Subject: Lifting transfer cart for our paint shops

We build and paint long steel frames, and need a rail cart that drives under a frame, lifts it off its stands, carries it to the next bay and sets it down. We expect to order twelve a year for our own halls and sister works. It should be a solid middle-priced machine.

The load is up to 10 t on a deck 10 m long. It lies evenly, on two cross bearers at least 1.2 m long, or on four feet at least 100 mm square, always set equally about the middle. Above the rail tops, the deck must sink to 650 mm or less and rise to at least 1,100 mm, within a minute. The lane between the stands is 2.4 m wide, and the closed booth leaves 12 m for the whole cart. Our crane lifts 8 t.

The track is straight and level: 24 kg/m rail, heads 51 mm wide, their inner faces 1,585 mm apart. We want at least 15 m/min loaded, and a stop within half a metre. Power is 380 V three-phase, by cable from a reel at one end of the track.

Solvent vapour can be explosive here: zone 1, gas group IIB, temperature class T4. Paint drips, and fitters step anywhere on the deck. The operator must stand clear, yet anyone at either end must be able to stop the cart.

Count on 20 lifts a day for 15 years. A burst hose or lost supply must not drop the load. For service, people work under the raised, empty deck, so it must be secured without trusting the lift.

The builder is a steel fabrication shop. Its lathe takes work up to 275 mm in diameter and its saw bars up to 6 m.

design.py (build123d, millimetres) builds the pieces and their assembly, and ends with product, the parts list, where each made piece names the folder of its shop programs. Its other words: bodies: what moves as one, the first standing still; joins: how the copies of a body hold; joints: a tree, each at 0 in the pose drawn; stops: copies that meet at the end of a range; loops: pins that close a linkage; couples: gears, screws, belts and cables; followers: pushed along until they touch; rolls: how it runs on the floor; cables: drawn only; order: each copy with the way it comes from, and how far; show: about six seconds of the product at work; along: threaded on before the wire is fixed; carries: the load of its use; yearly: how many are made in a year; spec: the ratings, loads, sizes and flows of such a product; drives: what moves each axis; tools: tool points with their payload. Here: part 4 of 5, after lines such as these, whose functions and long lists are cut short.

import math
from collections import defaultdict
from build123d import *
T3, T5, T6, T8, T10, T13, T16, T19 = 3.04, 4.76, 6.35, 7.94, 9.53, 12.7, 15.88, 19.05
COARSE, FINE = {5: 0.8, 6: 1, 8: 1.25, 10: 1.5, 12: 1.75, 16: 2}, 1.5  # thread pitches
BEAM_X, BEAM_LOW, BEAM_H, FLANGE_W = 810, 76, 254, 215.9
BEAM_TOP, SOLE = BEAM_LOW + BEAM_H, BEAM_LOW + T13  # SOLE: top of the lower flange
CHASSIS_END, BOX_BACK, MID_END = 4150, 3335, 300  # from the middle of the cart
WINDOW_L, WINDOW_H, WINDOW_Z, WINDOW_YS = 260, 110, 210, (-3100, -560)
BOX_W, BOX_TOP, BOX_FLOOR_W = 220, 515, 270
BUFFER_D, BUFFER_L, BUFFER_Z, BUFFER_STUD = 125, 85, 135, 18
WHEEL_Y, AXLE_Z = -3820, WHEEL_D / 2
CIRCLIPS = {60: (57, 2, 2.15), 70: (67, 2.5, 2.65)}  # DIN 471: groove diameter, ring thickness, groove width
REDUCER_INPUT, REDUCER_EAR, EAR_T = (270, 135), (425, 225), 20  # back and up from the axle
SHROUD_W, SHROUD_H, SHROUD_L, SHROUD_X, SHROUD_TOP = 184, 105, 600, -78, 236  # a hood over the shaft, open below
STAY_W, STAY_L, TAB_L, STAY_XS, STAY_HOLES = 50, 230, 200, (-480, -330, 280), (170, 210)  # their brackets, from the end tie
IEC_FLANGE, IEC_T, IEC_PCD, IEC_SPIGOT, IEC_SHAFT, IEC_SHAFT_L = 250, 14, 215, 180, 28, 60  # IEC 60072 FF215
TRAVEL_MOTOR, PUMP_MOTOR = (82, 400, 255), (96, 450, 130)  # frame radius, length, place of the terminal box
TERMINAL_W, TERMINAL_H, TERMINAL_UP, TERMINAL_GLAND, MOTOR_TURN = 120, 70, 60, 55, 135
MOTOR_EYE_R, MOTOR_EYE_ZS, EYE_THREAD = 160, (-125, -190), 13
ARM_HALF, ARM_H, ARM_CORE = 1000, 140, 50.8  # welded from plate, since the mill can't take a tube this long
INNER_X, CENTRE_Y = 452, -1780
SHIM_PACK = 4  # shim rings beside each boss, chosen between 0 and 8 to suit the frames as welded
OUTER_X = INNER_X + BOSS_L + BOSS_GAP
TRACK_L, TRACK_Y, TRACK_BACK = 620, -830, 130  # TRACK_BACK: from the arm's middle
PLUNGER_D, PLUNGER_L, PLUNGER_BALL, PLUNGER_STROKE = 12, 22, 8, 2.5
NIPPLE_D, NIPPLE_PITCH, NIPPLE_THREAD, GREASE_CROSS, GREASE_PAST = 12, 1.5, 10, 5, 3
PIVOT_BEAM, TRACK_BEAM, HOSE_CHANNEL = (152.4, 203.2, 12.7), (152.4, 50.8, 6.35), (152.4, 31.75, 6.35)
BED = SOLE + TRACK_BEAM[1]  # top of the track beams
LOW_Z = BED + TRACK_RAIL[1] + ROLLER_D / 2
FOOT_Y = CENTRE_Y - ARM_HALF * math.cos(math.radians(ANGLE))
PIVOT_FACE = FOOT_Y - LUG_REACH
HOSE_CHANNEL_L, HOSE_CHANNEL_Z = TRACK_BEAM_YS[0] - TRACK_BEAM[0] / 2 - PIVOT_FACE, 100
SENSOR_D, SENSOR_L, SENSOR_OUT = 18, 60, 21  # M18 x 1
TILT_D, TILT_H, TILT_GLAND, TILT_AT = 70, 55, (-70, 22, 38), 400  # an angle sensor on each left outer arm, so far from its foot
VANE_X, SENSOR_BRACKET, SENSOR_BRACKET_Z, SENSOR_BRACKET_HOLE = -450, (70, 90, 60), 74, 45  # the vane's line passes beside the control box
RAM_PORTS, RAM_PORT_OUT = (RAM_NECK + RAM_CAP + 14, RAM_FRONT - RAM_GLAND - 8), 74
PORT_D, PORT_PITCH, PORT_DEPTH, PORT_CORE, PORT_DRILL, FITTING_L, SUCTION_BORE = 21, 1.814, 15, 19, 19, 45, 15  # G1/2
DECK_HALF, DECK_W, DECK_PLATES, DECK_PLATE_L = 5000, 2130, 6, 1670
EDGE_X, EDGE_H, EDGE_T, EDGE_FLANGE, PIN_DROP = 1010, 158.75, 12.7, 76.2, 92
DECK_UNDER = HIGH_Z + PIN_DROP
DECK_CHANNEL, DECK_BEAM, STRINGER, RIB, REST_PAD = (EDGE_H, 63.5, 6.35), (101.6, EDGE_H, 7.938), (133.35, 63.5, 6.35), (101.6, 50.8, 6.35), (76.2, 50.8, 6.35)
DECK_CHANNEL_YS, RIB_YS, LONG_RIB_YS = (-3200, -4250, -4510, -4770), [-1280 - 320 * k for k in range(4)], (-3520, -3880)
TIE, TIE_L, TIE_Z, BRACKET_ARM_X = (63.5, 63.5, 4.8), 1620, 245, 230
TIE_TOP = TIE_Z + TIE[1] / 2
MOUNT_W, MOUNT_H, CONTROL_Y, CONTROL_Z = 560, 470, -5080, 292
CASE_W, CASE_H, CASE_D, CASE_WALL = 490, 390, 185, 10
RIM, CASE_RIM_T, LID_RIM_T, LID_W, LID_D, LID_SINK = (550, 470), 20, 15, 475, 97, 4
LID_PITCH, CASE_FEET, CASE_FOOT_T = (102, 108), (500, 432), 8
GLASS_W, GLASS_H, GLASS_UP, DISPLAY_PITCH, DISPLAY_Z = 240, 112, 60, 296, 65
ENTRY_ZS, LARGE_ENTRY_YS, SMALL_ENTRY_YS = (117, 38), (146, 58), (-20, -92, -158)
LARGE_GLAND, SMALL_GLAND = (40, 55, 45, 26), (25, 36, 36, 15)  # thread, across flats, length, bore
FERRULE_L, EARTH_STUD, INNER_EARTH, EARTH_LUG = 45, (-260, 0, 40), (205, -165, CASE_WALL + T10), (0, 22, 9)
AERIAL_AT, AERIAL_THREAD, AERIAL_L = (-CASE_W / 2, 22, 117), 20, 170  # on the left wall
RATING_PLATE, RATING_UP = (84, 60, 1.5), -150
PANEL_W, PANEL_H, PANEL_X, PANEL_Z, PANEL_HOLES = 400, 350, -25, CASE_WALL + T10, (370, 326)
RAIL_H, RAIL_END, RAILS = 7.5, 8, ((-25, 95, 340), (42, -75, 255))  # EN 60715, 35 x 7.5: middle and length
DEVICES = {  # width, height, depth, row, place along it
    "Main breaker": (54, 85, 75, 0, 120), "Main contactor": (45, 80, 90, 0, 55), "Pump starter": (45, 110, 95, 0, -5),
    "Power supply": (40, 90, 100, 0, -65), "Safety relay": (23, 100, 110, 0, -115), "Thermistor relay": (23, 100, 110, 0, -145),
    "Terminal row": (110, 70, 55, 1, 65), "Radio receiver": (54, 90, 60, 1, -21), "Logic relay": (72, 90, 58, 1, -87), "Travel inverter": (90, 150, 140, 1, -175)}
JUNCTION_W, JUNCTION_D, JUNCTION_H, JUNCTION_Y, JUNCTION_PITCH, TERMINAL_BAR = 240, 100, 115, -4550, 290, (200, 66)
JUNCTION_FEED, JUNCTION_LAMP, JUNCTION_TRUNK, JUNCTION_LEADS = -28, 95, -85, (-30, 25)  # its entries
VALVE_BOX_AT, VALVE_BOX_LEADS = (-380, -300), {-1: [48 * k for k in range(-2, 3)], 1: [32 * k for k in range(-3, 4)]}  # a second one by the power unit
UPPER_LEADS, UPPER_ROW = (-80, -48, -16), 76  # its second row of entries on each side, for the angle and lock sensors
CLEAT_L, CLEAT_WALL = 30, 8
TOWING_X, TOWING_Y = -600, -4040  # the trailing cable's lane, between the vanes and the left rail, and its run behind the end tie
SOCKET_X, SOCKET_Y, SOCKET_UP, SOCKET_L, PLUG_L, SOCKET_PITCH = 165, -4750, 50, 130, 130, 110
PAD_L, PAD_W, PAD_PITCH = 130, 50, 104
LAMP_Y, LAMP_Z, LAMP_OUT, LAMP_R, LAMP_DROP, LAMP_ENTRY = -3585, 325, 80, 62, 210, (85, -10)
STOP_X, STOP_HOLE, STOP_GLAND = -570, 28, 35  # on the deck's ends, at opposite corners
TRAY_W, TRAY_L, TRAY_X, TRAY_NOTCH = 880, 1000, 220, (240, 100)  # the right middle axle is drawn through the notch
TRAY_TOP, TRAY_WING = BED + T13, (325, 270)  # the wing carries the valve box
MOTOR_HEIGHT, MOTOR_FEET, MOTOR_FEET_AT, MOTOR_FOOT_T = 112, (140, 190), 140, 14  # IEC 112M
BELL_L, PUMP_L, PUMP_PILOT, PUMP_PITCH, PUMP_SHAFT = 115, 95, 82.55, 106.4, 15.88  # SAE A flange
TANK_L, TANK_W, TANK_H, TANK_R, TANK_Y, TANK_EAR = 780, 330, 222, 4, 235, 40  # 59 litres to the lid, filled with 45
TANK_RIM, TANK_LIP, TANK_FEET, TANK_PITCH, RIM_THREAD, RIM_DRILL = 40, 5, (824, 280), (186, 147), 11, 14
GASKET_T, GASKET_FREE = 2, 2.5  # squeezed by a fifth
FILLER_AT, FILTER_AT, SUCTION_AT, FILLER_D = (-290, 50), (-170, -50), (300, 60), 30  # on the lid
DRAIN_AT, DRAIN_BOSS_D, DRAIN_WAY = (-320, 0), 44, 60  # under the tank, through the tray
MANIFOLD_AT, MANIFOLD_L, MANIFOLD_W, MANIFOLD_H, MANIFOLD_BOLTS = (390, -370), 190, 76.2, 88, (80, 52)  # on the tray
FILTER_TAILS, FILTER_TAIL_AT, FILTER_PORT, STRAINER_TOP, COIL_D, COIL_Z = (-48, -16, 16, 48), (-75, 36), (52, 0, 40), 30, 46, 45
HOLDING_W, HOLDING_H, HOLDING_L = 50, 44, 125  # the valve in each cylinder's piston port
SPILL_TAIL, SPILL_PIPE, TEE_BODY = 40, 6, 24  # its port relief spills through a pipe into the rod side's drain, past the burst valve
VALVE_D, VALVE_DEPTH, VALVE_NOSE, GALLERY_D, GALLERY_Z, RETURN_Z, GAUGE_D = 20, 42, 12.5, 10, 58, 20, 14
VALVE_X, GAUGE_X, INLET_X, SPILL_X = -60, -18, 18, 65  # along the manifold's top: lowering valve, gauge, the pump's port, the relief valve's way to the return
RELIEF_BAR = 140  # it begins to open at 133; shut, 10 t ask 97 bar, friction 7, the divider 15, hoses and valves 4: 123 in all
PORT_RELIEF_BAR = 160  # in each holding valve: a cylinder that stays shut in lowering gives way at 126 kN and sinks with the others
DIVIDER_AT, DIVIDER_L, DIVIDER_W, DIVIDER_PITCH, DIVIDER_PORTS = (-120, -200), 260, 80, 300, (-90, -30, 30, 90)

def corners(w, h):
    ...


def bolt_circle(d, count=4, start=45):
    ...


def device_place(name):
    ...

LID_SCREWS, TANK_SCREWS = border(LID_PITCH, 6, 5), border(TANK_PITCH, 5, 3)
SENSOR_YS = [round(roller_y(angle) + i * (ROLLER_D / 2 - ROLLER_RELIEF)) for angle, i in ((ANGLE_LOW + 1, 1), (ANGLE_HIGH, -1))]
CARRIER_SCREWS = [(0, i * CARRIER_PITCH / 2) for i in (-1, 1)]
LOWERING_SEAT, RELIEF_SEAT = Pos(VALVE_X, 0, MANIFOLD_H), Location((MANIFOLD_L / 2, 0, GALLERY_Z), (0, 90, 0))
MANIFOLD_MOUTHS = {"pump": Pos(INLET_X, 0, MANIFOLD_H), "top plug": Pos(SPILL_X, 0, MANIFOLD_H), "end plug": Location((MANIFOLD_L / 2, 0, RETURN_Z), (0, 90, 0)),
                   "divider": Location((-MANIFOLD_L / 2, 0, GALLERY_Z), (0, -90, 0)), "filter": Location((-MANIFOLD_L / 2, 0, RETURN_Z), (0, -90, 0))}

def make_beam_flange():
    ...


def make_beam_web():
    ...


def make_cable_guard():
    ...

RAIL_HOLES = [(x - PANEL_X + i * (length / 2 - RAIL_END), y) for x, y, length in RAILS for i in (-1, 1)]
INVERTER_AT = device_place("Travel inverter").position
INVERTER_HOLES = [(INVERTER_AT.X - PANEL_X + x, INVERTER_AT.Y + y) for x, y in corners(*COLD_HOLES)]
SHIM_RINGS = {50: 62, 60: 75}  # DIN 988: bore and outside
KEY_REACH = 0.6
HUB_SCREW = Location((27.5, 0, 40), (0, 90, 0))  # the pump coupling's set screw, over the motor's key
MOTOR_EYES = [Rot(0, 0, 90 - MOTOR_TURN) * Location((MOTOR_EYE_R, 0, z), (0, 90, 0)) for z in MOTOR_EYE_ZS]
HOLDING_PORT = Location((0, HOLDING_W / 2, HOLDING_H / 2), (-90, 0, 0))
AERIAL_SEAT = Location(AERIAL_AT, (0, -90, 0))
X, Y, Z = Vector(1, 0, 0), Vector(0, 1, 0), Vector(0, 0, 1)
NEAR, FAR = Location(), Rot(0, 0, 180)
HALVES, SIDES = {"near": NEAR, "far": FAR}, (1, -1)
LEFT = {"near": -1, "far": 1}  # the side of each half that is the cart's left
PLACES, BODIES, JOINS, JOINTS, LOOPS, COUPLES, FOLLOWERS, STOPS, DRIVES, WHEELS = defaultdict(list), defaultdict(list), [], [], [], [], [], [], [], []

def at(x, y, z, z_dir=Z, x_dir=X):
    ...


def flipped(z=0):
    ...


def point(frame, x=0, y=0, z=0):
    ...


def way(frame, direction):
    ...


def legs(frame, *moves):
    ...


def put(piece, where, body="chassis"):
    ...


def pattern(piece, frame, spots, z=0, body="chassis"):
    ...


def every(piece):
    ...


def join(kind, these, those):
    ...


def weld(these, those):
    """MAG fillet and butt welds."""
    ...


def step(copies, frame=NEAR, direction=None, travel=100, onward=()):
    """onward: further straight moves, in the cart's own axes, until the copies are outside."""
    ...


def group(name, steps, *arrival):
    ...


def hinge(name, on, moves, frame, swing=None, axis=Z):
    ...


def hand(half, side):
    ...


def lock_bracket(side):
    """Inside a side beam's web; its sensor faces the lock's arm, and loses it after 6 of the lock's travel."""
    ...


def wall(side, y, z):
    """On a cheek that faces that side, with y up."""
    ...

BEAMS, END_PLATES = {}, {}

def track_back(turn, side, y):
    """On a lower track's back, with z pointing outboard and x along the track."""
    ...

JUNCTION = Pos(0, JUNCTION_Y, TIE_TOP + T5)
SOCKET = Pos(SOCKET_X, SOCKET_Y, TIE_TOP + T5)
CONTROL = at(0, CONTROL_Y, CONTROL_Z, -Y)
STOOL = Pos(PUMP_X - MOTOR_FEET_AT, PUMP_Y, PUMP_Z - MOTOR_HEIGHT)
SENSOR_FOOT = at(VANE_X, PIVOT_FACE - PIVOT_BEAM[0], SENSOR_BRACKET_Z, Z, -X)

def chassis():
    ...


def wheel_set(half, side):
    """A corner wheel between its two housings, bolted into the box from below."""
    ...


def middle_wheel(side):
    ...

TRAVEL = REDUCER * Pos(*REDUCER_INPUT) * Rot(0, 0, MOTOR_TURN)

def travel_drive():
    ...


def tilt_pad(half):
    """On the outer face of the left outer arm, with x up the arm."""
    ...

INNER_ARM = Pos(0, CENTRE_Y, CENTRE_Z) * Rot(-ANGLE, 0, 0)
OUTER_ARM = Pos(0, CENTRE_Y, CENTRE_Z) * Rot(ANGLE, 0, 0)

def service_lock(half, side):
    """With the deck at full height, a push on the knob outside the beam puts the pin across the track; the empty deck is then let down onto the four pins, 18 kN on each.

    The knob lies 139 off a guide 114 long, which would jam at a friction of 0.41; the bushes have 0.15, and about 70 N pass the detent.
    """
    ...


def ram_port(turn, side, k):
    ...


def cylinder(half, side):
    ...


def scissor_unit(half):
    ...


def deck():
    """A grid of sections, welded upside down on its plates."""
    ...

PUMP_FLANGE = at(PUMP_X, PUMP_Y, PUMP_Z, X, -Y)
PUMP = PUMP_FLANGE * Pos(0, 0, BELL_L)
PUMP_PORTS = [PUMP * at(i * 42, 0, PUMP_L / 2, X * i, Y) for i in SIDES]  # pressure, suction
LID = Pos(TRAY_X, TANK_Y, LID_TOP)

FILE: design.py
FILTER_IN = LID * Pos(*FILTER_AT) * Location(FILTER_PORT, (0, 90, 0))
MANIFOLD = Pos(*MANIFOLD_AT, TRAY_TOP)
MANIFOLD_PORTS = {name: MANIFOLD * mouth for name, mouth in MANIFOLD_MOUTHS.items()}
VALVE_BOX = Pos(*VALVE_BOX_AT, TRAY_TOP)
DIVIDER = Pos(*DIVIDER_AT, TRAY_TOP)
DIVIDER_IN = DIVIDER * at(DIVIDER_W / 2, DIVIDER_PORTS[-1], DIVIDER_W / 2, X, Y)
DIVIDER_OUT = [DIVIDER * Pos(0, y, DIVIDER_W) for y in DIVIDER_PORTS]


def power_unit():
    tank = Pos(TRAY_X, TANK_Y, TRAY_TOP)
    floor, rim = put("Tank floor", tank), put("Tank rim", tank * Pos(0, 0, T5 + TANK_H))
    walls = [put("Tank wall", tank * turn * at(-TANK_L / 2, -TANK_W / 2, T5 + TANK_H / 2, Y, Z)) for turn in HALVES.values()]
    weld(walls, [floor, rim])
    weld(*walls)
    drain = tank * Pos(*DRAIN_AT) * flipped()
    weld(boss := put("Drain boss", drain), floor)
    steps = group("tank", [step(floor), *[step(copy, tank, Z, 300) for copy in (*walls, rim)], step(boss, drain, Z), step(put("Screw plug", drain * Pos(0, 0, T16)), drain, Z)], tank, Z, 400)
    top = MANIFOLD * Pos(0, 0, MANIFOLD_H)
    layers = [pattern("Bolt M10x16", tank, corners(*TANK_FEET), T5), put("Tank gasket", LID * Pos(0, 0, -T10 - GASKET_T)), put("Tank lid", LID * Pos(0, 0, -T10)),
              pattern("Bolt M8x20", LID, TANK_SCREWS), put("Manifold", MANIFOLD), pattern("Cap screw M8x100", top, corners(*MANIFOLD_BOLTS)),
              [put(piece, LID * Pos(*spot)) for piece, spot in (("Filler cap", FILLER_AT), ("Return filter", FILTER_AT), ("Suction strainer", SUCTION_AT))],
              put("Flow divider", DIVIDER), pattern("Bolt M10x20", DIVIDER, [(0, i * DIVIDER_PITCH / 2) for i in SIDES], 10),
              [put("Hose fitting", port) for port in DIVIDER_OUT],
              put("Valve box", VALVE_BOX), pattern("Bolt M8x20", VALVE_BOX, [(i * JUNCTION_PITCH / 2, 0) for i in SIDES], 8)]
    steps += [step(copies, tank, Z, 250) for copies in layers]
    motor = [put("Pump motor", PUMP_FLANGE), put("Pump rotor", PUMP_FLANGE, "pump rotor")]
    hinge("pump", "chassis", "pump rotor", PUMP_FLANGE)
    DRIVES.append({"joint": "pump", "by": motor, "rated": 26.5, "peak": 58, "speed": 8640})  # 4 kW at 1440 rpm; the pump takes 26.2 N m at the relief valve's setting
    steps += group("pump set", [step(motor), step(put("Pump coupling", PUMP_FLANGE, "pump rotor"), PUMP, Z),
                                step(put("Set screw M8x10", PUMP_FLANGE * at(KEY_REACH * IEC_SHAFT + 10, 0, HUB_SCREW.position.Z, X, Y), "pump rotor"), PUMP, X, 30),
                                step(put("Bell housing", PUMP_FLANGE), PUMP, Z, 130),
                                *[step(put("Bolt M12x35", PUMP_FLANGE * Pos(x, y) * flipped(-IEC_T)), PUMP, -Z, 36, legs(PUMP, Vector(x, min(y, 0)))) for x, y in bolt_circle(IEC_PCD)],
                                step([put("Gear pump", PUMP), put("Pump shaft", PUMP, "pump rotor")], PUMP, Z),
                                step(pattern("Cap screw M10x30", PUMP, [(0, i * PUMP_PITCH / 2) for i in SIDES], 12), PUMP, Z)], tank, Z, 400)
    for i in SIDES:
        pair = pattern("Bolt M10x25", STOOL, [(x, y) for x, y in corners(*MOTOR_FEET) if y * i > 0], MOTOR_FOOT_T)
        steps.append(step(pair, tank, Z, 25.3, legs(tank, Y * (60 if i > 0 else -130), Z * 400)))
    valves = [("Pressure gauge", top * Pos(GAUGE_X, 0)), ("Screw plug", MANIFOLD_PORTS["end plug"]), ("Screw plug", MANIFOLD_PORTS["top plug"]),
              ("Relief valve", MANIFOLD * RELIEF_SEAT), ("Lowering valve", MANIFOLD * LOWERING_SEAT), ("Check valve", MANIFOLD_PORTS["pump"])]
    steps += [step(put(piece, port), port, Z, 60, legs(NEAR, Z * 400)) for piece, port in valves]
    fittings = [("Suction fitting", PUMP_PORTS[1]), *[("Hose fitting", port) for port in (MANIFOLD_PORTS["filter"], MANIFOLD_PORTS["divider"], FILTER_IN, DIVIDER_IN, PUMP_PORTS[0])]]
    return steps + [step(put(piece, port), port, Z, 20) for piece, port in fittings]


def entry(y, column):
    return CONTROL * at(CASE_W / 2, y, ENTRY_ZS[column], X, Y)


def control_box():
    panel, lid = CONTROL * Pos(PANEL_X, 0, PANEL_Z), CONTROL * Pos(0, 0, CASE_D)
    steps = [step(put("Control case", CONTROL), CONTROL, Z), step(pattern("Bolt M10x40", CONTROL * flipped(), corners(*CASE_FEET), T10), CONTROL, -Z, 45),
             step(pattern("Nut M10", CONTROL, corners(*CASE_FEET), CASE_FOOT_T), CONTROL, Z, 30)]
    rails = [put(piece, CONTROL * Pos(x, y, PANEL_Z + T6)) for piece, (x, y, _) in zip(("DIN rail", "Short DIN rail"), RAILS)]
    *modules, inverter = [put(name, CONTROL * device_place(name)) for name in DEVICES]
    for name, copy in zip(DEVICES, modules):
        join("clamp", copy, rails[DEVICES[name][3]])  # by its own spring clip
    steps += group("switchgear", [step(put("Control panel", panel)), step(rails, panel, Z), step(pattern("Cap screw M5x8", panel, RAIL_HOLES, T6 + 1), panel, Z, 30),
                                  step(put("Heat bridge", CONTROL * Pos(INVERTER_AT.X, INVERTER_AT.Y, CASE_WALL)), panel, -Z), step(inverter, panel, Z),
                                  step(pattern("Cap screw M5x20", panel, INVERTER_HOLES, T6 + RAIL_H), panel, Z, 160),
                                  *[step(copy, panel, X, PANEL_W) for copy in reversed(modules)]], panel, Z, 250)
    steps.append(step(pattern("Cap screw M5x12", panel, corners(*PANEL_HOLES), T6), panel, Z, 200))
    steps += [step(put("Earth stud", CONTROL * Pos(INNER_EARTH)), panel, Z, 200), step(put("Aerial", CONTROL * AERIAL_SEAT), NEAR, -X)]
    glands = [put(f"{size} gland" if y == used else f"{size} spare gland", entry(y, column))
              for size, ys, used in (("Large", LARGE_ENTRY_YS, LARGE_ENTRY_YS[1]), ("Small", SMALL_ENTRY_YS, SMALL_ENTRY_YS[0])) for y in ys for column in (0, 1)]
    front, glass = put("Control cover", lid), put("Window glass", lid * Pos(0, GLASS_UP, LID_D - CASE_WALL))
    join("glue", glass, front)  # cemented by the enclosure's maker
    label = put("Rating plate", lid * Pos(0, RATING_UP, LID_D))
    meter = lid * Pos(0, GLASS_UP, DISPLAY_Z - 2)
    steps += [step(glands, NEAR, X, 40), *group("cover", [step([front, label]), step(glass, lid, -Z, 120), step(put("Display", meter), lid, -Z, 120),
              step(pattern("Cap screw M5x12", meter * flipped(), [(i * DISPLAY_PITCH / 2, 0) for i in SIDES]), lid, -Z)], lid, Z),
              step(pattern("Cap screw M10x25", lid, LID_SCREWS, LID_RIM_T - LID_SINK), lid, Z, 120)]
    socket, plug = put("Supply socket", SOCKET), put("Supply plug", SOCKET * at(SOCKET_L, 0, SOCKET_UP, X, Y))
    steps += [step(put("Junction box", JUNCTION), NEAR, Z, 300), step([socket, plug], NEAR, Z, 300)]
    for frame, spots in ((JUNCTION, [(i * JUNCTION_PITCH / 2, 0) for i in SIDES]), (SOCKET, [(0, i * SOCKET_PITCH / 2) for i in SIDES])):
        steps += [step(pattern("Bolt M8x25", frame, spots, 8), frame, Z, 40), step(pattern("Nut M8", frame * flipped(-T5), spots), frame, -Z, 120, legs(frame, X * -700))]
    return steps


LAMPS = [turn * Pos(-BEAM_X - BOX_W / 2 - T13, 0, 0) * wall(-1, LAMP_Y, LAMP_Z) for turn in HALVES.values()]
STOP_STATIONS = {half: turn * at(STOP_X, -DECK_HALF, DECK_UNDER - EDGE_H / 2, -Y) for half, turn in HALVES.items()}
LIFT_SENSORS = [track_back(turn, side, y) * Pos(0, 0, T6) for turn, side in ((NEAR, -1), (FAR, 1)) for y in SENSOR_YS]  # 2.5 from the roller's face
TRAVEL_SENSORS = [turn * SENSOR_FOOT * Pos(0, SENSOR_BRACKET_HOLE, T6) for turn in HALVES.values()]  # each sees a vane 52 high at one end of the track
LOCK_SENSORS = {(half, i): turn * Pos(i * BEAM_X, 0, 0) * lock_bracket(i) * Pos(0, SENSOR_BRACKET_HOLE, T6) for half, turn in HALVES.items() for i in SIDES}
ANGLE_SENSORS = {half: tilt_pad(half) * Pos(0, 0, T13) for half in HALVES}


def screwed_on(pieces, frames, body="chassis", *arrival):
    return [s for frame in frames for s in (step([put(piece, frame, body) for piece in pieces], frame, Z, *arrival),
                                            step(pattern("Bolt M8x20", frame, [(i * PAD_PITCH / 2, 0) for i in SIDES], 8, body), frame, Z, 25))]


def fittings():
    steps = [step([put("Buffer", turn * at(i * BEAM_X, -CHASSIS_END, BUFFER_Z, -Y)) for i in SIDES], turn, -Y) for turn in HALVES.values()]
    for half, i in BEAMS:
        # an open length of rubber profile, run round the window's edge; drawn as a ring
        steps.append({"put": [put("Window grommet", HALVES[half] * at(i * BEAM_X, y, WINDOW_Z, X, Y)) for y in WINDOW_YS], "in_place": "opened"})
    return steps + screwed_on(("Alarm lamp", "Lamp globe"), LAMPS)


def sensors():
    steps = []
    for frame in LIFT_SENSORS:
        steps += [step(put("Sensor carrier", frame * Pos(0, 0, -T6)), NEAR, Z, 300),
                  step(pattern("Bolt M8x20", frame, CARRIER_SCREWS), frame, Z, 25, legs(NEAR, Z * 300))]
    for piece, frames in (("Limit sensor", LIFT_SENSORS), ("Travel sensor", TRAVEL_SENSORS)):
        steps += [step(put(piece, frame), frame, Z, 30, legs(NEAR, Z * 300)) for frame in frames]
    return steps + [step(put("Limit sensor", frame), frame, Z, 30, legs(frame, Y * 90) + legs(NEAR, Z * 300)) for frame in LOCK_SENSORS.values()]


# the crane holds each scissor unit at its angle until its cylinders are pinned and filled; the deck is welded upside down and turned over
# nuts have nylon inserts; screws in tapped holes are set with a thread locker
ORDER = [*chassis(),
         *[s for half in HALVES for side in SIDES for s in wheel_set(half, side)],
         *[s for side in SIDES for s in middle_wheel(side)],
         *travel_drive(), *sensors(),
         *[s for half in HALVES for side in SIDES for s in service_lock(half, side)],
         *[s for half in HALVES for s in scissor_unit(half)],
         *[s for half in HALVES for side in SIDES for s in cylinder(half, side)],
         *[s for half, frame in ANGLE_SENSORS.items() for s in screwed_on(["Angle sensor"], [frame], half + " outer frame", 20, legs(NEAR, Z * 600))],
         *power_unit(), *control_box(), *fittings(), *deck(), *screwed_on(("Stop station", "Stop button"), STOP_STATIONS.values(), "deck")]


# ---------------------------------------------------------------- cables and hoses

# Behind the end tie the runs follow the beams' windows and guards
LARGE_CONDUIT, SMALL_CONDUIT, MOTOR_CABLE, FEED_CABLE, TRAILING_CABLE, LEAD_D, HOSE_D, SUCTION_D, STRAP_D = 36, 25, 14, 12, 20, 7, 16, 24, 4
LEAD_BOW, STRAP_BOW = 95, 70  # slack at a hinge: as the scissors shut, a stop lead's cleats part by 35 and a braid's ends by 20
EARTH_TERMINAL = (52, 45)  # above the box's back, and along the terminal row
CABLES = []


def spot(frame, x=0, y=0, z=0):
    return (frame * Pos(x, y, z)).position


def bent(d, *way_points, body="chassis"):
    """Straight runs through the points, each corner rounded as widely as its legs allow, up to six diameters."""
    points = [Vector(p) for p in way_points]
    runs = [b - a for a, b in zip(points, points[1:])]
    turns = [0, *[math.tan(math.radians(a.get_angle(b)) / 2) for a, b in zip(runs, runs[1:])], 0]
    room = [(run.length - 1) / max(a + b, 0.001) for run, a, b in zip(runs, turns, turns[1:])]
    marks = [(points[0], runs[0])]
    for k in range(1, len(runs)):
        reach = turns[k] * min(6 * d, room[k - 1], room[k])
        marks += [(points[k] - runs[k - 1].normalized() * reach, runs[k - 1]), (points[k] + runs[k].normalized() * reach, runs[k])]
    return [mark(body, p, heading) for p, heading in [*marks, (points[-1], runs[-1])]]


def mark(body, place, heading):
    return [body, [round(v, 4) for v in place], [round(v, 6) for v in Vector(heading).normalized()]]


def bow(start, end, out):
    """The crown of a free bow between two marks, which stands off their chord by out."""
    a, b = Vector(start[1]), Vector(end[1])
    return mark(end[0], (a + b) / 2 + (b - a).cross(out).cross(b - a).normalized() * out.length, b - a)


def cable(d, through, finish="black rubber"):
    CABLES.append({"d": d, "finish": finish, "through": through})


def insert_after(host, new, steps):
    for k, old in enumerate(steps):
        if host in old.get("put", ()):
            return steps.insert(k + 1, new)
        insert_after(host, new, old.get("steps", []))


def cleat(d, frame, host, body="chassis"):
    """Welds a cleat on before its host is painted, and gives the two ends of its bore."""
    weld(copy := put(f"Cleat {d}", frame, body), host)
    insert_after(host, step(copy, frame, Z, 300), ORDER)
    return [spot(frame, 0, i * CLEAT_L / 2, d / 2 + CLEAT_WALL) for i in (-1, 1)]


def in_conduit(d, core, before, outside, after):
    """A cable from terminal to terminal, sheathed by a flameproof conduit between its two glands."""
    cable(d, sheath := bent(d, *outside))
    cable(core, bent(core, *before, outside[0])[:-1] + sheath + bent(core, outside[-1], after)[1:])
    return sheath


def terminal(name, edge, z, dx=0):
    """On the upper (1) or lower (-1) face of a module, z above the box's back."""
    x, y, _ = device_place(name).position
    return x + dx, y + edge * DEVICES[name][1] / 2, z


def front(name, z=0):
    return tuple(spot(device_place(name), z=DEVICES[name][2] + z))


def boxed(*points):
    return [spot(CONTROL, *p) for p in points]


def motor_entry(frame, size, out):
    """On the axis of a terminal box's gland, out from its mouth."""
    return spot(frame, size[0] + TERMINAL_UP, 0, -size[2] - TERMINAL_W / 2 - TERMINAL_GLAND - out)


def through_guard(turn, side, z):
    """Out through the web's window by the wheel box, along the guard, and back in by the middle box."""
    return [spot(turn, side * x, y, z) for x, y in ((520, -3300), (BEAM_X + 50, -3040), (BEAM_X + 50, -640), (640, -420))]


def main_cables():
    large, small, depth = LARGE_ENTRY_YS[1], SMALL_ENTRY_YS[0], -TERMINAL_W / 2 - TERMINAL_GLAND
    pump, travel = ([spot(entry(large, column), z=LARGE_GLAND[2] + FERRULE_L + out) for out in (0, 70)] for column in (0, 1))
    control, supply = ([spot(entry(small, column), z=SMALL_GLAND[2] + out) for out in (0, 90)] for column in (0, 1))
    starter, inverter, breaker = terminal("Pump starter", -1, 100), terminal("Travel inverter", 1, 150), terminal("Main breaker", -1, ENTRY_ZS[1])
    gland, held = motor_entry(PUMP_FLANGE, PUMP_MOTOR, 130), cleat(LARGE_CONDUIT, Pos(0, WHEEL_Y + 40, SHROUD_TOP), "Shaft guard-1")[0]
    in_conduit(LARGE_CONDUIT, MOTOR_CABLE, boxed(starter, (starter[0], -17, 100), (120, -17, 100), (190, large, ENTRY_ZS[0])),
               [*pump, (600, -5165, 195), (565, -4990, 165), (420, -4625, 300), (385, -4360, 300), (385, -4100, 300), held - Y * 130, held + Y * 430,
                *through_guard(NEAR, 1, 182)[:3], (640, -445, 182), (gland.X, -445, 182), gland, motor_entry(PUMP_FLANGE, PUMP_MOTOR, 0)], motor_entry(PUMP_FLANGE, PUMP_MOTOR, depth))
    gland = motor_entry(TRAVEL, TRAVEL_MOTOR, 165)
    in_conduit(LARGE_CONDUIT, MOTOR_CABLE, boxed(inverter, (inverter[0], 55, 152), (170, 105, 152), (180, large, ENTRY_ZS[1])),
               [*travel, (540, -5000, 225), (400, -4750, 245), (370, -4480, 285), (154, -4116, 320), (gland.X, -3870, 315), gland, motor_entry(TRAVEL, TRAVEL_MOTOR, 0)],
               motor_entry(TRAVEL, TRAVEL_MOTOR, depth))
    feed = [spot(JUNCTION, x, JUNCTION_FEED, SOCKET_UP) for x in (315, JUNCTION_W / 2 + SMALL_GLAND[2], TERMINAL_BAR[0] / 2)]
    in_conduit(SMALL_CONDUIT, FEED_CABLE, boxed(front("Terminal row"), front("Terminal row", 70), (200, small, ENTRY_ZS[0])),
               [*control, (505, -5150, 205), (480, -5010, 165), (325, -4780, 195), *feed[:2]], feed[2])
    mains = in_conduit(SMALL_CONDUIT, FEED_CABLE, boxed(breaker, (breaker[0], small, ENTRY_ZS[1])),
                       [*supply, (385, -4990, 215), (300, -4870, 145), (10, SOCKET_Y - 70, 145), spot(SOCKET, -155, 0, SOCKET_UP), spot(SOCKET, -50, 0, SOCKET_UP)], spot(SOCKET, z=SOCKET_UP))
    earth = terminal("Terminal row", 1, *EARTH_TERMINAL)  # the supply's earth core, from the inlet's earth pin
    cable(STRAP_D, [*bent(STRAP_D, *boxed(earth, (earth[0], small, earth[2]), (CASE_W / 2 - CASE_WALL, small, ENTRY_ZS[1]))), *mains, mark("chassis", spot(SOCKET, z=SOCKET_UP), X)], "green plastic")


def trailing_cable():
    """A slack loop leads from the plug behind the end tie and across to the towing cleat, which takes the reel's pull.

    The cable leaves through a bell mouth toward the reel at the track's -y end, 185 clear of the control box's aerial; it is drawn to just beyond the mouth.
    """
    d, loop = TRAILING_CABLE, 420
    plug = [spot(SOCKET, SOCKET_L + PLUG_L + x, 0, SOCKET_UP) for x in (-50, 0, 85)]
    hung = [cleat(d, at(STAY_XS[k], TOWING_Y, SHROUD_TOP - T13, -Z, Y), f"Guard bracket-{k + 1}")[0] for k in (2, 1)][-1]
    towed = cleat(d, at(TOWING_X, -CHASSIS_END - TIE[0] / 2, TIE_TOP - TIE[1], -Z), "End tie-1")[1]
    weld(mouth := put("Fairlead", at(TOWING_X, -CHASSIS_END - TIE[0], towed.Z, -Y)), "End tie-1")
    insert_after("End tie-1", step(mouth, NEAR, -Y), ORDER)
    cable(d, [mark("chassis", plug[0], X), *bent(d, *plug[1:], (plug[2].X, SOCKET_Y, 125), (plug[2].X, SOCKET_Y + 170, 125), (loop, -4420, 185), (loop, -CHASSIS_END, 185), (loop, TOWING_Y, hung.Z),
                                                  hung - X * 30, (TOWING_X, TOWING_Y, towed.Z), towed - Y * 110)])


def panel_wires():
    top, middle, bottom = 172, 24, -170
    for d, a, b, lane, z, dx in ((5, "Main breaker", "Main contactor", top, 40, 0), (5, "Main contactor", "Pump starter", top, 50, 0), (5, "Main breaker", "Power supply", top, 60, 0),
                                 (5, "Main contactor", "Travel inverter", middle, 40, 0), (3, "Power supply", "Safety relay", top, 70, 0), (3, "Safety relay", "Main contactor", top, 80, 0),
                                 (3, "Terminal row", "Safety relay", middle, 54, 0), (3, "Power supply", "Logic relay", middle, 62, 0), (3, "Logic relay", "Pump starter", middle, 70, -20),
                                 (3, "Radio receiver", "Safety relay", middle, 76, 0), (3, "Thermistor relay", "Safety relay", top, 90, 0), (3, "Power supply", "Thermistor relay", top, 100, 0),
                                 (3, "Travel inverter", "Thermistor relay", middle, 90, 0), (3, "Terminal row", "Logic relay", bottom, 46, 0),
                                 (3, "Radio receiver", "Logic relay", bottom, 62, 0), (3, "Logic relay", "Travel inverter", bottom, 70, 0)):
        start, end = (terminal(name, 1 if lane > device_place(name).position.Y else -1, z, shift) for name, shift in ((a, dx), (b, 0)))
        cable(d, bent(d, *boxed(start, (start[0], lane, z), (end[0], lane, z), end)), "black plastic" if d > 3 else "blue plastic")
    cable(4, bent(4, *boxed(front("Logic relay"), front("Logic relay", 100), (0, GLASS_UP, CASE_D), (0, GLASS_UP, CASE_D + DISPLAY_Z - 28))), "grey plastic")
    x, y, z = front("Radio receiver")
    cable(4, bent(4, *boxed((x, y, z), (x, y, AERIAL_AT[2]), (x, *AERIAL_AT[1:]), spot(AERIAL_SEAT, z=-CASE_WALL - 2))), "black plastic")  # the aerial's coaxial lead
    # from the earth terminals to the case's own stud
    start, lug = terminal("Terminal row", -1, *EARTH_TERMINAL), Vector(INNER_EARTH) + EARTH_LUG
    cable(STRAP_D, bent(STRAP_D, *boxed(start, (start[0], lug.Y, start[2]), (lug.X - 22, lug.Y, start[2]), lug + (-22, 50, 23), lug + Y * 50, lug)), "green plastic")


def into(frame, place, heading):
    return [spot(frame, *(Vector(place) + heading)), spot(frame, *place)]


def from_junction(x):
    """Out of the junction box, over the end tie, and through a cleat on the shaft guard."""
    held = cleat(FEED_CABLE, Pos(x - 150, WHEEL_Y, SHROUD_TOP), "Shaft guard-1")[0]
    return [spot(JUNCTION, x, TERMINAL_BAR[1] / 2, SOCKET_UP), spot(JUNCTION, x, 130, SOCKET_UP), (x, -4250, TIE_TOP + 8), (x, -4100, TIE_TOP + 8), held - Y * 90, held + Y * 150]


def from_valve_box(side, k):
    return [spot(VALVE_BOX, VALVE_BOX_LEADS[side][k], side * y, SOCKET_UP) for y in (TERMINAL_BAR[1] / 2, 125)]


def to_far_end(k):
    """Through the far left beam's guard, where the leads lie as a tied bundle, drawn one above the other"""
    return from_valve_box(1, k) + through_guard(FAR, 1, 180 + 15 * k)[::-1]


def over_far_beam(k, x, y):
    """On from there, along the top of the pivot beam."""
    z = SOLE + PIVOT_BEAM[1] + FEED_CABLE / 2 + CLEAT_WALL
    return to_far_end(k) + [spot(FAR, *p) for p in ((380, -3200, z), (380, y, z), (x, y, z))]


def stop_lead(half, start):
    """Armoured, and cleated: from the pivot beam up the outer arm, over the centre pin, up the inner arm and along the deck, with a free bow at each hinge."""
    turn, d = HALVES[half], FEED_CABLE
    outer, inner = turn * OUTER_ARM, turn * INNER_ARM

    def held(frame, body, piece):
        places = dict(zip(every(piece), PLACES[piece]))
        host = min(places.keys() & BODIES[body], key=lambda copy: (places[copy].position - frame.position).length)
        return [mark(body, p, way(frame, Y)) for p in cleat(d, frame, host, body)]

    foot = held(turn * Pos(-OUTER_X, PIVOT_FACE - 30, SOLE + PIVOT_BEAM[1]), "chassis", "Pivot beam")
    low, high = (held(outer * Pos(-OUTER_X, y, ARM_H / 2), half + " outer frame", "Arm bar") for y in (300 - ARM_HALF, -150))
    through = [*bent(d, *start, foot[1][1]), bow(foot[1], low[0], Z * LEAD_BOW), *low, *high]
    through.append(mark(half + " outer frame", spot(outer, -(OUTER_X + INNER_X) / 2, 50, 125), way(outer, X)))
    for y in (-150, 350 - ARM_HALF):
        through += held(inner * at(-INNER_X, y, ARM_H / 2, Z, -X), half + " inner frame", "Arm bar")
    through.append(mark(half + " inner frame", spot(inner, STOP_X + 25, 220 - ARM_HALF, 85), way(inner, Vector(-1, -2, -1))))
    for piece, y in (("Deck beam", PIVOT_FACE - DECK_BEAM[0] / 2), *[("Deck channel", y + DECK_CHANNEL[1] / 2) for y in DECK_CHANNEL_YS]):
        through += held(turn * at(STOP_X, y, DECK_UNDER - EDGE_H, -Z), "deck", piece)
    last = Vector(through.pop()[1])
    cable(d, through + bent(d, last, last + spot(turn, y=-70), *into(STOP_STATIONS[half], (0, 0, -STOP_GLAND), Z * -60), body="deck"))

def leads():
    """The junction box serves the near end and feeds the valve box, which serves both scissor units and the far end."""
    tail, lamp, beam_top = (0, 0, SENSOR_L - SENSOR_OUT), (LAMP_ENTRY[1], LAMP_OUT), SOLE + PIVOT_BEAM[1] + FEED_CABLE / 2 + CLEAT_WALL
    coil = MANIFOLD * Pos(VALVE_X, -COIL_D / 2, MANIFOLD_H + COIL_Z)
    cable(FEED_CABLE, bent(FEED_CABLE, *from_junction(JUNCTION_TRUNK), *through_guard(NEAR, -1, 180), *into(VALVE_BOX, (-TERMINAL_BAR[0] / 2, JUNCTION_FEED, SOCKET_UP), X * -140)))
    stop_lead("near", [*from_junction(JUNCTION_LEADS[0]), (-OUTER_X, -3100, beam_top)])
    stop_lead("far", over_far_beam(0, -OUTER_X, PIVOT_FACE - 120))
    cable(FEED_CABLE, bent(FEED_CABLE, *from_junction(JUNCTION_LEADS[1]), *into(TRAVEL_SENSORS[0], tail, Z * 110)))
    cable(FEED_CABLE, bent(FEED_CABLE, *over_far_beam(1, VANE_X + 150, PIVOT_FACE - 135), *into(TRAVEL_SENSORS[1], tail, Z * 190)))
    runs = [[*to_far_end(2), *through_guard(FAR, -1, 210)[:1], (BEAM_X + 50, 3120, 210), *into(LAMPS[1], (-LAMP_ENTRY[0], *lamp), X * -200)],
            [*from_valve_box(-1, 4), (-200, -480, 240), (150, -490, 240), *into(coil, (0, 0, 0), Y * -90)]]
    low, floor, back = BED + LEAD_D / 2 + 1, HOSE_CHANNEL_Z + HOSE_CHANNEL[2] + LEAD_D / 2 + 0.5, INNER_X + TRACK_BACK
    for (half, turn), i, first, pair in zip(HALVES.items(), (-1, 1), (0, 3), (LIFT_SENSORS[:2], LIFT_SENSORS[2:])):
        runs += [[*from_valve_box(i, first), (-back, i * 480, LOW_Z), *into(pair[0], tail, Z * 70)],
                 [*from_valve_box(i, first + 1), (-back - 100, i * 520, low), (-back - 100, i * 910, low), *into(pair[1], tail, Z * 55)]]
        for k, side in enumerate((i, -i), first + 2):  # beside the hoses, to the holding valves
            port, x = ram_port(turn, side, 0), side * 62
            run = [spot(turn, *p) for p in ((i * 250, -540, low), (x, -900, low), (x, -1180, low), (x, -1350, floor), (x, -2330, floor), (side * 25, -2440, 170))]
            cable(LEAD_D, [*bent(LEAD_D, *from_valve_box(i, k), *run), mark(hand(half, side) + " barrel", spot(port, z=HOLDING_L), way(port, -Z))])
    for points in runs:
        cable(LEAD_D, bent(LEAD_D, *points))
    mouth = [spot(JUNCTION, JUNCTION_LAMP, y, SOCKET_UP) for y in (TERMINAL_BAR[1] / 2, JUNCTION_D / 2 + SMALL_GLAND[2], 200)]
    arch = bent(SMALL_CONDUIT, *mouth[1:], (-60, -4350, 405), (-300, -4350, 420), (-640, -4340, 300), (-790, -4200, 360), *into(LAMPS[0], (LAMP_ENTRY[0], *lamp), X * 530))
    cable(SMALL_CONDUIT, arch)
    cable(LEAD_D, [mark("chassis", mouth[0], Y), *arch])


def watch_leads():
    """From the valve box's upper row to each unit's angle sensor and its two lock sensors."""
    low, sole, lane, edge = BED + LEAD_D / 2 + 1, SOLE + LEAD_D / 2 + CLEAT_WALL, BEAM_X - 80, TRAY_L / 2 + 10
    for half, turn in HALVES.items():
        i, sensor, arm = LEFT[half], ANGLE_SENSORS[half], half + " outer frame"
        angle, left, right = ([spot(VALVE_BOX, x, i * y, UPPER_ROW) for y in (TERMINAL_BAR[1] / 2, 115 + 10 * k)] for k, x in enumerate(UPPER_LEADS))
        # along the side beam's lower flange, then in a free bow round the arm's foot
        held = [cleat(LEAD_D, turn * Pos(i * lane, y, SOLE), BEAMS[half, i][0])[0] for y in (-1450, FOOT_Y + 200)]
        run = bent(LEAD_D, *angle, *[(-lane, i * y, z) for y, z in ((edge + 30, low + 10), (1180, low), (1330, sole))], held[-1])
        cable(LEAD_D, [*run, mark("chassis", spot(turn, i * (lane - 25), FOOT_Y + 60, LOW_Z - 20), Z), mark(arm, spot(sensor, *TILT_GLAND), way(sensor, X))])
        drop = right[1].X - 70 * (i > 0)
        right += [(drop, i * edge, right[1].Z), (drop + 70, i * edge, low)]  # it crosses the cart on the track beam, along the tray's edge
        for side, start in ((i, left), (-i, right)):
            bend, tail = into(LOCK_SENSORS[half, side], (0, 0, SENSOR_L - SENSOR_OUT), Z * 90)
            x = math.copysign(lane - 30, tail.X)
            cable(LEAD_D, bent(LEAD_D, *start, (x, i * edge, low), (x, bend.Y, low), bend, tail))


def hose_to_cylinder(turn, side, k, start):
    """Down the hose channel to a cylinder's piston (0) or rod (1) port; its last arch is free, since the barrel swings."""
    hand_x = spot(turn, 1).X
    x, floor = hand_x * (60 * k - 30) + 15 * side, HOSE_CHANNEL_Z + HOSE_CHANNEL[2] + HOSE_D / 2 + 0.5
    run = [(x, -800, BED + 20), (x, -1170, BED + HOSE_D / 2 + 1), (x, -1350, floor)]
    rise = [(x, -1940, floor), (x, -2000, 220)] if k else [(x, -2080, floor), (x, -2090, 220)]
    arch = [] if k else [((2 * x + 70 * side, -2300, 450), -Y)]
    port = ram_port(turn, side, k) * (Location() if k else HOLDING_PORT)
    barrel = hand("near" if hand_x > 0 else "far", side) + " barrel"
    cable(HOSE_D, [*bent(HOSE_D, *start, *[spot(turn, *p) for p in run + rise]), *[mark(barrel, spot(turn, *p), way(turn, Vector(heading))) for p, heading in arch],
                   mark(barrel, spot(port, z=FITTING_L), way(port, -Z))])


def hoses():
    """Tank, pump, check valve, manifold, divider, the four holding valves; the manifold's return, the port reliefs and the rod ports drain through the filter."""
    def ends(port, out):
        return [spot(port, z=FITTING_L), spot(port, z=FITTING_L + out)]

    cable(SUCTION_D, bent(SUCTION_D, *[spot(LID, *SUCTION_AT, STRAINER_TOP + z) for z in (0, 105)], (600, 110, 540), *ends(PUMP_PORTS[1], 60)[::-1]))
    pump, inlet = spot(PUMP_PORTS[0], z=FITTING_L), spot(MANIFOLD_PORTS["pump"], z=FITTING_L)
    cable(HOSE_D, bent(HOSE_D, pump, (pump.X, inlet.Y, pump.Z), (inlet.X, inlet.Y, pump.Z), inlet))
    cable(HOSE_D, bent(HOSE_D, *ends(MANIFOLD_PORTS["divider"], 120), *ends(DIVIDER_IN, 165)[::-1]))
    (outlet, bend), (mouth, top) = ends(MANIFOLD_PORTS["filter"], 85), ends(FILTER_IN, 70)
    cable(HOSE_D, bent(HOSE_D, outlet, bend, (bend.X, 15, bend.Z), (bend.X, 15, top.Z), top, mouth))
    for half, side in BEAMS:
        valve, tee = (into(ram_port(HALVES[half], side, k), (SPILL_TAIL, 0, z), X * 25) for k, z in enumerate((HOLDING_H / 2, TEE_BODY / 2)))
        cable(SPILL_PIPE, bent(SPILL_PIPE, *valve[::-1], *tee, body=hand(half, side) + " barrel"), "zinc steel")
    low = TRAY_TOP + HOSE_D / 2 + 1
    tails = [[spot(LID * Pos(*FILTER_AT), x, FILTER_TAIL_AT[0] - out, FILTER_TAIL_AT[1]) for out in (0, 85)] for x in FILTER_TAILS]
    for k, side in enumerate((-1, 1)):
        out = ends(DIVIDER_OUT[k], 70 + 30 * k)
        hose_to_cylinder(NEAR, side, 0, [*out, (out[1].X + 25 * k, -480, out[1].Z)])
        out = ends(DIVIDER_OUT[3 - k], 70 + 30 * k)
        hose_to_cylinder(FAR, side, 0, [*out, (-330 - 30 * k, 0, out[1].Z), (-330 - 30 * k, 520 + 15 * k, low)])
        x, y, _ = tails[2 + k][1]
        hose_to_cylinder(NEAR, side, 1, [*tails[2 + k], (x, y, low), (x - 50, -520, low)])
        x, y, _ = tails[k][1]
        hose_to_cylinder(FAR, side, 1, [*tails[k], (x, y, 270 - 30 * k), (-265 - 30 * k, y, 270 - 30 * k), (-265 - 30 * k, 480 + 15 * k, low)])


def earth_straps():
    """Copper braids, pin-brazed across three hinges of the far unit, bond the deck to the chassis, and one more the chassis to the box"""
    x, y, z = EARTH_STUD
    cable(STRAP_D, bent(STRAP_D, *boxed(EARTH_STUD, (x - 50, y, z), (x - 50, 30, -70), (-BRACKET_ARM_X, 30, -70), (-BRACKET_ARM_X, TIE_TOP - CONTROL_Z, -70))), "copper")
    outer, inner, y, near_pin = FAR * OUTER_ARM, FAR * INNER_ARM, PIVOT_FACE - 40, 15 - ARM_HALF
    for *ends, up in ((("chassis", FAR, OUTER_X, y, SOLE + PIVOT_BEAM[1]), ("far outer frame", outer, OUTER_X, near_pin, ARM_H / 2), Z),
                      (("far outer frame", outer, OUTER_X, 0, ARM_H / 2), ("far inner frame", inner, INNER_X, 0, ARM_H / 2), Z),
                      (("far inner frame", inner, INNER_X, near_pin, -ARM_H / 2), ("deck", FAR, INNER_X, y, DECK_UNDER - EDGE_H), -Z)):
        start, end = (mark(body, spot(frame, *place), way(frame, up * i)) for (body, frame, *place), i in zip(ends, SIDES))
        cable(STRAP_D, [start, bow(start, end, up * STRAP_BOW), end], "copper")


main_cables()
trailing_cable()
panel_wires()
leads()
watch_leads()
hoses()
earth_straps()


# ---------------------------------------------------------------- parts list

S235, S355, CRMO = "mild steel S235", "structural steel S355", "alloy steel 42CrMo4"
ORANGE, DARK, BLUE, GREY = "#e8701a paint", "#2f3136 paint", "#2f4fb8 paint", "#aab3b5 paint"
MADE = [  # material, finish, pieces
    (S235, ORANGE, ["Beam flange", "Beam web", "Cable guard", "End plate", "Box cheek", "Box top", "Box back", "Box floor", "Bearing shelf", "Bearing seat",
        "Shelf gusset", "Side bracket", "Torque pad", "Middle end", "Middle top", "Middle outer cheek", "Middle inner cheek", "Axle plate", "Hose channel", "Sensor bracket", "End tie", "Tie cap",
        "Guard bracket", "End flange", "Tie gusset", "Tube plug", "Bracket arm", "Bracket knee", "Mounting plate",
        "Junction plate", "Socket apron", "Device pad", "Pump tray", "Motor stool", "Deck end",
        "Deck channel", "Stringer", "Rest pad", "Rest plate", "Hose bridge", "Tongue plate", "Tongue cheek", "Lifting lug"]),
    (S355, ORANGE, ["Pivot beam", "Track beam", "Deck beam", "Middle beam", "Joist", "Edge web", "Edge flange", "Pivot lug", "Float lug", "Cylinder lug", "Rod lug", "Track", "Sensor track", "Lock sleeve", "Outer arm plate", "Inner arm plate",
        "Arm bar", "End boss", "Roller boss", "Centre boss", "Pin boss", "Torque tube", "Inner cross tube", "Outer cross tube",
        "Track rail", "Deck plate", "Short rib", "Long rib", "Long trimmer", "Short trimmer"]),
    (S355, DARK, ["Shaft end", "Shaft tube"]),
    (S235, DARK, ["Shaft guard", "Coupling guard", "Guard tab", "Tank floor", "Tank wall", "Tank rim", "Tank lid", "Drain boss", "Seal cover", "Blind cover", "Drive cover"]),
    (S235, "zinc steel", ["Keeper", "Float keeper", "Idler spacer", "Shelf shim", "Seat shim", "Bearing spacer", "Sensor carrier", "Lock arm", "Lock rod", "Lock feeler"]),
    (CRMO, "blackened steel", ["Wheel", "Idler wheel", "Driven axle", "Reducer axle", "Trailing axle", "Idler axle", "Stub shaft", "Lock pin"]),
    (CRMO, "ground steel", ["Centre pin", "Pivot pin", "Cylinder pin", "Roller pin", "Roller"]),
    ("steel C45", "blackened steel", ["Manifold"]),
    ("aluminium 6061-T6", "aluminium", ["Control panel", "Heat bridge"]),
    ("ductile iron", DARK, ["Bearing housing"]),
    ("phosphor bronze", "bronze", ["End bush", "Centre bush", "Slide bush", "Thrust washer"]),
    ("rubber NBR", "black rubber", ["Tank gasket"]),
]


def bought(name, material, finish, grams, threads=()):
    return {"bought": name, "material": material, "finish": finish, "grams": grams, **({"threads": list(threads)} if threads else {})}


def thread(d, length, mouth=Location(), pitch=None, male=False):
    """From the mouth down its -z."""
    return {"male": male, "d": d, "pitch": pitch or COARSE[d], "from": point(mouth), "to": point(mouth, z=-length)}


def stud(d, length, pitch=None):
    return [thread(d, length, pitch=pitch, male=True)]


def oil_ports(mouths):
    return [thread(PORT_D, PORT_DEPTH, mouth, PORT_PITCH) for mouth in mouths]


REDUCER_NAME = "parallel-shaft helical reducer 56:1, 1500 N m, hollow shaft 50"
TRAVEL_MOTOR_NAME = "flameproof brake motor 100L B5, 2.2 kW, 1400 rpm, 380 V, for inverter duty with PTC thermistors, spring brake 10 N m, Ex d IIB T4"
PUMP_MOTOR_NAME = "flameproof induction motor 112M B35, 4 kW, 1440 rpm, 380 V, Ex d IIB T4"
PUMP_NAME = "hydraulic gear pump 10 cm3, 200 bar, SAE A"
RAM_NAME = "hydraulic cylinder 100/56 x 350, bushed eyes for 40 mm pins, 180 bar"
CASE_NAME = "flameproof enclosure 550 x 470 x 280 with window, Ex d IIB T4"
CONNECTOR_NAME = "flameproof inlet and cable connector, interlocked, 5 poles, 380 V 32 A"
LAMP_NAME = "flameproof caged alarm lamp with sounder, 24 V 10 W"
STOP_NAME = "flameproof emergency stop station, 2 NC"
PLUNGER_NAME = "ball plunger M12 x 22, slot, steel, 30 to 55 N"
WHEEL_BEARING_NAME, IDLER_BEARING_NAME = "spherical roller bearing 22214, 70 x 125 x 31", "ball bearing 6214-2RS, 70 x 125 x 24"
BOUGHT = {
    "Reducer case": bought(REDUCER_NAME, "cast iron", BLUE, 44000, [thread(12, 24, Pos(*REDUCER_INPUT) * Pos(*p) * flipped()) for p in bolt_circle(IEC_PCD, start=0)]),
    "Reducer output": bought(REDUCER_NAME, "steel", "steel", 8500),
    "Reducer third shaft": bought(REDUCER_NAME, "steel", "steel", 2600),
    "Reducer second shaft": bought(REDUCER_NAME, "steel", "steel", 5400),
    "Reducer input": bought(REDUCER_NAME, "steel", "steel", 650),
    "Travel motor": bought(TRAVEL_MOTOR_NAME, "cast iron", BLUE, 41000, [thread(8, EYE_THREAD + 3, eye) for eye in MOTOR_EYES]),
    "Travel rotor": bought(TRAVEL_MOTOR_NAME, "steel", "steel", 11000),
    "Pump motor": bought(PUMP_MOTOR_NAME, "cast iron", "#39424f paint", 48000),
    "Pump rotor": bought(PUMP_MOTOR_NAME, "steel", "steel", 14000),
    "Coupling half": bought("crowned gear coupling half, flexing, bore 50, 1400 N m", "steel", "blackened steel", 3100),
    "Rigid coupling half": bought("rigid half for a gear coupling, bore 50, 1400 N m", "steel", "blackened steel", 3200),
    "Torque bush": bought("bonded torque-arm bush 16 x 50 x 26, 5 kN", "steel", "black rubber", 150),
    "Eye bolt": bought("lifting eye bolt DIN 580 M8", "steel", "zinc steel", 60, stud(8, EYE_THREAD)),
    "Bell housing": bought("bell housing, IEC 250 to SAE A", "aluminium", DARK, 2600, [*[thread(12, 22, Pos(*p) * flipped()) for p in bolt_circle(IEC_PCD)],
                                                                                     *[thread(10, 22, Pos(0, i * PUMP_PITCH / 2, BELL_L)) for i in SIDES]]),
    "Pump coupling": bought("jaw coupling 28/15.88, keyed, 95 N m", "steel", "steel", 1400, [thread(8, 10, HUB_SCREW)]),
    "Gear pump": bought(PUMP_NAME, "aluminium", DARK, 2900, oil_ports(PUMP.inverse() * port for port in PUMP_PORTS)),
    "Pump shaft": bought(PUMP_NAME, "steel", "steel", 400),
    "Cylinder barrel": bought(RAM_NAME, "steel", BLUE, 18000, oil_ports(at(RAM_PORT_OUT, 0, z, X, Y) for z in RAM_PORTS)),
    "Cylinder rod": bought(RAM_NAME, "steel, hard chromed", "chrome", 14000),
    "Hose fitting": bought("hose fitting G1/2, DN10, 330 bar", "steel", "zinc steel", 150, stud(PORT_D, 12, PORT_PITCH)),
    "Drain tee": bought("adjustable run tee G1/2 for hose DN10, branch for 6 mm pipe", "steel", "zinc steel", 200, stud(PORT_D, 12, PORT_PITCH)),
    "Suction fitting": bought("suction hose fitting G1/2, DN16", "steel", "zinc steel", 110, stud(PORT_D, 12, PORT_PITCH)),
    "Burst valve": bought("hose-burst valve G1/2, 350 bar", "steel", "zinc steel", 170, stud(PORT_D, 12, PORT_PITCH)),
    "Check valve": bought("in-line check valve G1/2, 350 bar", "steel", "zinc steel", 180, stud(PORT_D, 12, PORT_PITCH)),
    "Relief valve": bought(f"hydraulic cartridge relief valve M20 x 1.5, two-stage, inlet at the nose, outlet at the side, set to {RELIEF_BAR} bar and sealed", "steel", "zinc steel", 200, stud(VALVE_D, 12, 1.5)),
    "Lowering valve": bought("flameproof solenoid seat valve M20 x 1.5, normally closed, inlet at the side, pressure-compensated to 13 L/min, 24 V 20 W", "steel", DARK, 750, stud(VALVE_D, 12, 1.5)),
    "Holding valve": bought(f"flameproof solenoid load-holding seat valve G1/2, normally closed, free flow inward, with port relief at {PORT_RELIEF_BAR} bar to its own outlet, 24 V 8 W", "steel", DARK, 1500,
                            stud(PORT_D, 12, PORT_PITCH) + oil_ports([HOLDING_PORT])),
    "Screw plug": bought("screw plug DIN 908 G1/2 with sealing ring", "steel", "zinc steel", 45, stud(PORT_D, 12, PORT_PITCH)),
    "Pressure gauge": bought("pressure gauge 63, 0 to 250 bar, swivel union M14 x 1.5", "stainless steel", "stainless steel", 220, stud(GAUGE_D, 10, 1.5)),
    "Filler cap": bought("filler breather with dipstick M30 x 2", "steel", "black paint", 180, stud(FILLER_D, 14, 2)),
    "Suction strainer": bought("suction pipe with strainer M30 x 2", "steel", "zinc steel", 450, stud(FILLER_D, 14, 2)),
    "Return filter": bought("tank-top return filter 25 micron, 40 L/min, port G1/2 and four drain tails, reverse-flow valve, M30 x 2", "aluminium", DARK, 1300,
                            stud(FILLER_D, 14, 2) + oil_ports([Location(FILTER_PORT, (0, 90, 0))])),
    "Flow divider": bought("hydraulic flow divider, four sections with phasing valves set to 150 bar, 13 L/min, 210 bar", "cast iron", DARK, 9000, oil_ports(DIVIDER.inverse() * port for port in (DIVIDER_IN, *DIVIDER_OUT))),
    "Wheel bearing inner ring": bought(WHEEL_BEARING_NAME, "bearing steel 100Cr6", "ground steel", 1000),
    "Wheel bearing outer ring": bought(WHEEL_BEARING_NAME, "bearing steel 100Cr6", "ground steel", 550),
    "Idler bearing inner ring": bought(IDLER_BEARING_NAME, "bearing steel 100Cr6", "ground steel", 620),
    "Idler bearing outer ring": bought(IDLER_BEARING_NAME, "bearing steel 100Cr6", "ground steel", 480),
    "Axle seal": bought("rotary shaft seal 85 x 105 x 10, type A, nbr", "rubber NBR", "black rubber", 48),
    "Drive seal": bought("rotary shaft seal 60 x 80 x 8, type A, nbr", "rubber NBR", "black rubber", 30),
    "Wheel key": bought("parallel key DIN6885 A 25 x 14 x 70, steel C45", "steel C45", "steel", 177),
    "Shaft key": bought("parallel key DIN6885 A 14 x 9 x 70, steel C45", "steel C45", "steel", 66),
    "Roller bush": bought("wrapped composite bush 50 x 55 x 50", "steel, bronze and PTFE", "bronze", 155),
    "Lock bush": bought("wrapped bronze bush with graphite pockets 40 x 44 x 30", "bronze", "bronze", 65),
    "Support washer": bought("support washer DIN 988 S 50 x 62 x 3", "spring steel", "steel", 25),
    **{f"Shim pack {bore}": bought(f"pack of shim rings DIN 988 {bore} x {d}, {SHIM_PACK} thick", "steel", "steel", grams) for (bore, d), grams in zip(SHIM_RINGS.items(), (33, 50))},
    "Ball knob": bought("ball knob 32 with stud M8", "bakelite", "red plastic", 30, stud(8, 14)),
    "Plunger body": bought(PLUNGER_NAME, "steel", "blackened steel", 15, stud(PLUNGER_D, PLUNGER_L)),
    "Plunger ball": bought(PLUNGER_NAME, "steel", "steel", 2),
    "Grease nipple": bought("grease nipple M12x1.5, straight", "zinc steel", "zinc steel", 11, stud(NIPPLE_D, 7, NIPPLE_PITCH)),
    "Buffer": bought("polyurethane crane buffer 125 x 85, stud M16", "polyurethane", "#e0342b plastic", 950, stud(16, BUFFER_STUD)),
    "Control case": bought(CASE_NAME, "steel", GREY, 48000, [
        *[thread(10, CASE_RIM_T - 3, Pos(*p, CASE_D)) for p in LID_SCREWS], *[thread(5, 10, Pos(PANEL_X + x, y, PANEL_Z)) for x, y in corners(*PANEL_HOLES)],
        thread(6, 10, Pos(INNER_EARTH)), thread(AERIAL_THREAD, CASE_WALL, AERIAL_SEAT, FINE),
        *[thread(gland[0], CASE_WALL, CONTROL.inverse() * entry(y, column), 1.5) for gland, ys in ((LARGE_GLAND, LARGE_ENTRY_YS), (SMALL_GLAND, SMALL_ENTRY_YS)) for y in ys for column in (0, 1)]]),
    "Control cover": bought("cover of " + CASE_NAME, "steel", GREY, 32000, [thread(5, 12, Pos(i * DISPLAY_PITCH / 2, GLASS_UP) * flipped(DISPLAY_Z)) for i in SIDES]),
    "Rating plate": bought("cover of " + CASE_NAME, "aluminium", DARK, 20),
    "Aerial": bought("whip aerial 433 MHz on a flameproof coupler M20 x 1.5, Ex d IIB T4", "brass", "black rubber", 160, stud(AERIAL_THREAD, CASE_WALL + 2, FINE)),
    "Earth stud": bought("earth stud M6 with ring lug, serrated lock washer and nut", "brass", "brass", 20, stud(6, 8)),
    **{f"Cleat {d}": bought(f"cable cleat for {d} mm with weld plate, cover plate and screws", "steel", "blackened steel", 10 * d) for d in (LEAD_D, FEED_CABLE, TRAILING_CABLE, LARGE_CONDUIT)},
    "Window glass": bought("toughened sight glass 265 x 137 x 12", "glass", "clear", 970),
    "Fairlead": bought("bell-mouth cable guide for 20 mm cable, radius 80, with weld plate", "steel", DARK, 600),
    "Display": bought("LED status display 24 V 3 W", "ABS", "#a3182b plastic", 450),
    **{f"{size} {spare}gland": bought(f"flameproof cable gland M{gland[0]} x 1.5{', stopped' if spare else ''}", "brass", "nickel-plated", grams, stud(gland[0], CASE_WALL + 2, 1.5))
       for size, gland, grams in (("Large", LARGE_GLAND, 480), ("Small", SMALL_GLAND, 190)) for spare in ("", "spare ")},
    "DIN rail": bought("top-hat rail EN 60715, 35 x 7.5 x 340", "steel", "zinc steel", 120),
    "Short DIN rail": bought("top-hat rail EN 60715, 35 x 7.5 x 255", "steel", "zinc steel", 90),
    **{name: bought(sold_as + ", rail clip", "PA6", "light grey plastic", grams) for name, sold_as, grams in (
        ("Main breaker", "circuit breaker, 3 poles, 400 V 20 A", 380), ("Main contactor", "contactor 400 V 25 A, coil 24 V", 480),
        ("Pump starter", "direct starter with overload relay, 400 V 7 to 10 A", 850), ("Power supply", "power supply 380 V to 24 V 120 W", 600),
        ("Safety relay", "two-channel safety relay 24 V", 200), ("Terminal row", "terminal block row, 15 double-deck and 5 earth terminals", 420),
        ("Thermistor relay", "PTC thermistor trip relay 24 V, for Ex motors", 160), ("Radio receiver", "six-channel radio remote receiver 24 V with two stop contacts and Ex ib hand transmitter", 220),
        ("Logic relay", "programmable logic relay 24 V, 16 digital and 2 analogue inputs, 8 outputs", 260))},
    "Travel inverter": bought("cold-plate inverter 380 V 2.2 kW 5.5 A with brake output", "PA6", "light grey plastic", 1500),
    "Window grommet": bought("edge protector profile for 9.5 mm plate, 650 long", "rubber EPDM", "black rubber", 45),
    "Junction box": bought("flameproof junction box with terminals and glands", "aluminium", "#8b8e94 paint", 4200),
    "Valve box": bought("flameproof junction box with terminals and nineteen glands", "aluminium", "#8b8e94 paint", 4800),
    "Supply socket": bought(CONNECTOR_NAME, "aluminium", "#cfd2cc paint", 1300),
    "Supply plug": bought(CONNECTOR_NAME, "aluminium", "#cfd2cc paint", 800),
    **{name: bought(f"inductive proximity sensor M18 x 1, {kind}, PNP 24 V, encapsulated Ex mb IIB T4", "brass", "nickel-plated", 70, stud(SENSOR_D, SENSOR_OUT, 1))
       for name, kind in (("Limit sensor", "shielded for flush mounting in steel, range 8 mm"), ("Travel sensor", "non-flush, range 12 mm"))},
    "Angle sensor": bought("flameproof inclinometer, 0 to 45 degrees within 0.05, 4 to 20 mA, 24 V 1 W, Ex d IIB T4", "aluminium", DARK, 550),
    "Alarm lamp": bought(LAMP_NAME, "aluminium", "#d9dad5 paint", 2900),
    "Lamp globe": bought(LAMP_NAME, "glass", "#7a2a22 plastic", 600),
    "Stop station": bought(STOP_NAME, "aluminium", "yellow paint", 750),
    "Stop button": bought(STOP_NAME, "PA6", "red plastic", 40),
    **{f"Circlip {d}": bought(f"shaft circlip DIN 471 {d} x {t}, groove {floor} x {width}", "spring steel", "blackened spring steel", round(d * t / 9)) for d, (floor, t, width) in CIRCLIPS.items()},
    **{name: {"bought": f"{standard} {name.split()[-1]}"} for name in PLACES
       for kind, standard in (("Bolt ", "ISO4017"), ("Cap screw ", "ISO4762"), ("Set screw ", "ISO4026"), ("Nut ", "ISO7040"), ("Washer ", "ISO7089")) if name.startswith(kind)},
}
BOUGHT["Cap screw M10x25"]["finish"] = "zinc steel"
PIECES = {**{name: {"folder": name.lower().replace(" ", "_").replace("-", "_"), "material": material, "finish": finish} for material, finish, names in MADE for name in names}, **BOUGHT}


def copies(name, piece):
    return [place * piece for place in PLACES[name]]


if __name__ == "__main__":
    assembly = Compound(children=[
        *copies("Beam flange", make_beam_flange()),  # Beam flange
        *copies("Beam web", make_beam_web()),  # Beam web
        *copies("Cable guard", make_cable_guard()),  # Cable guard
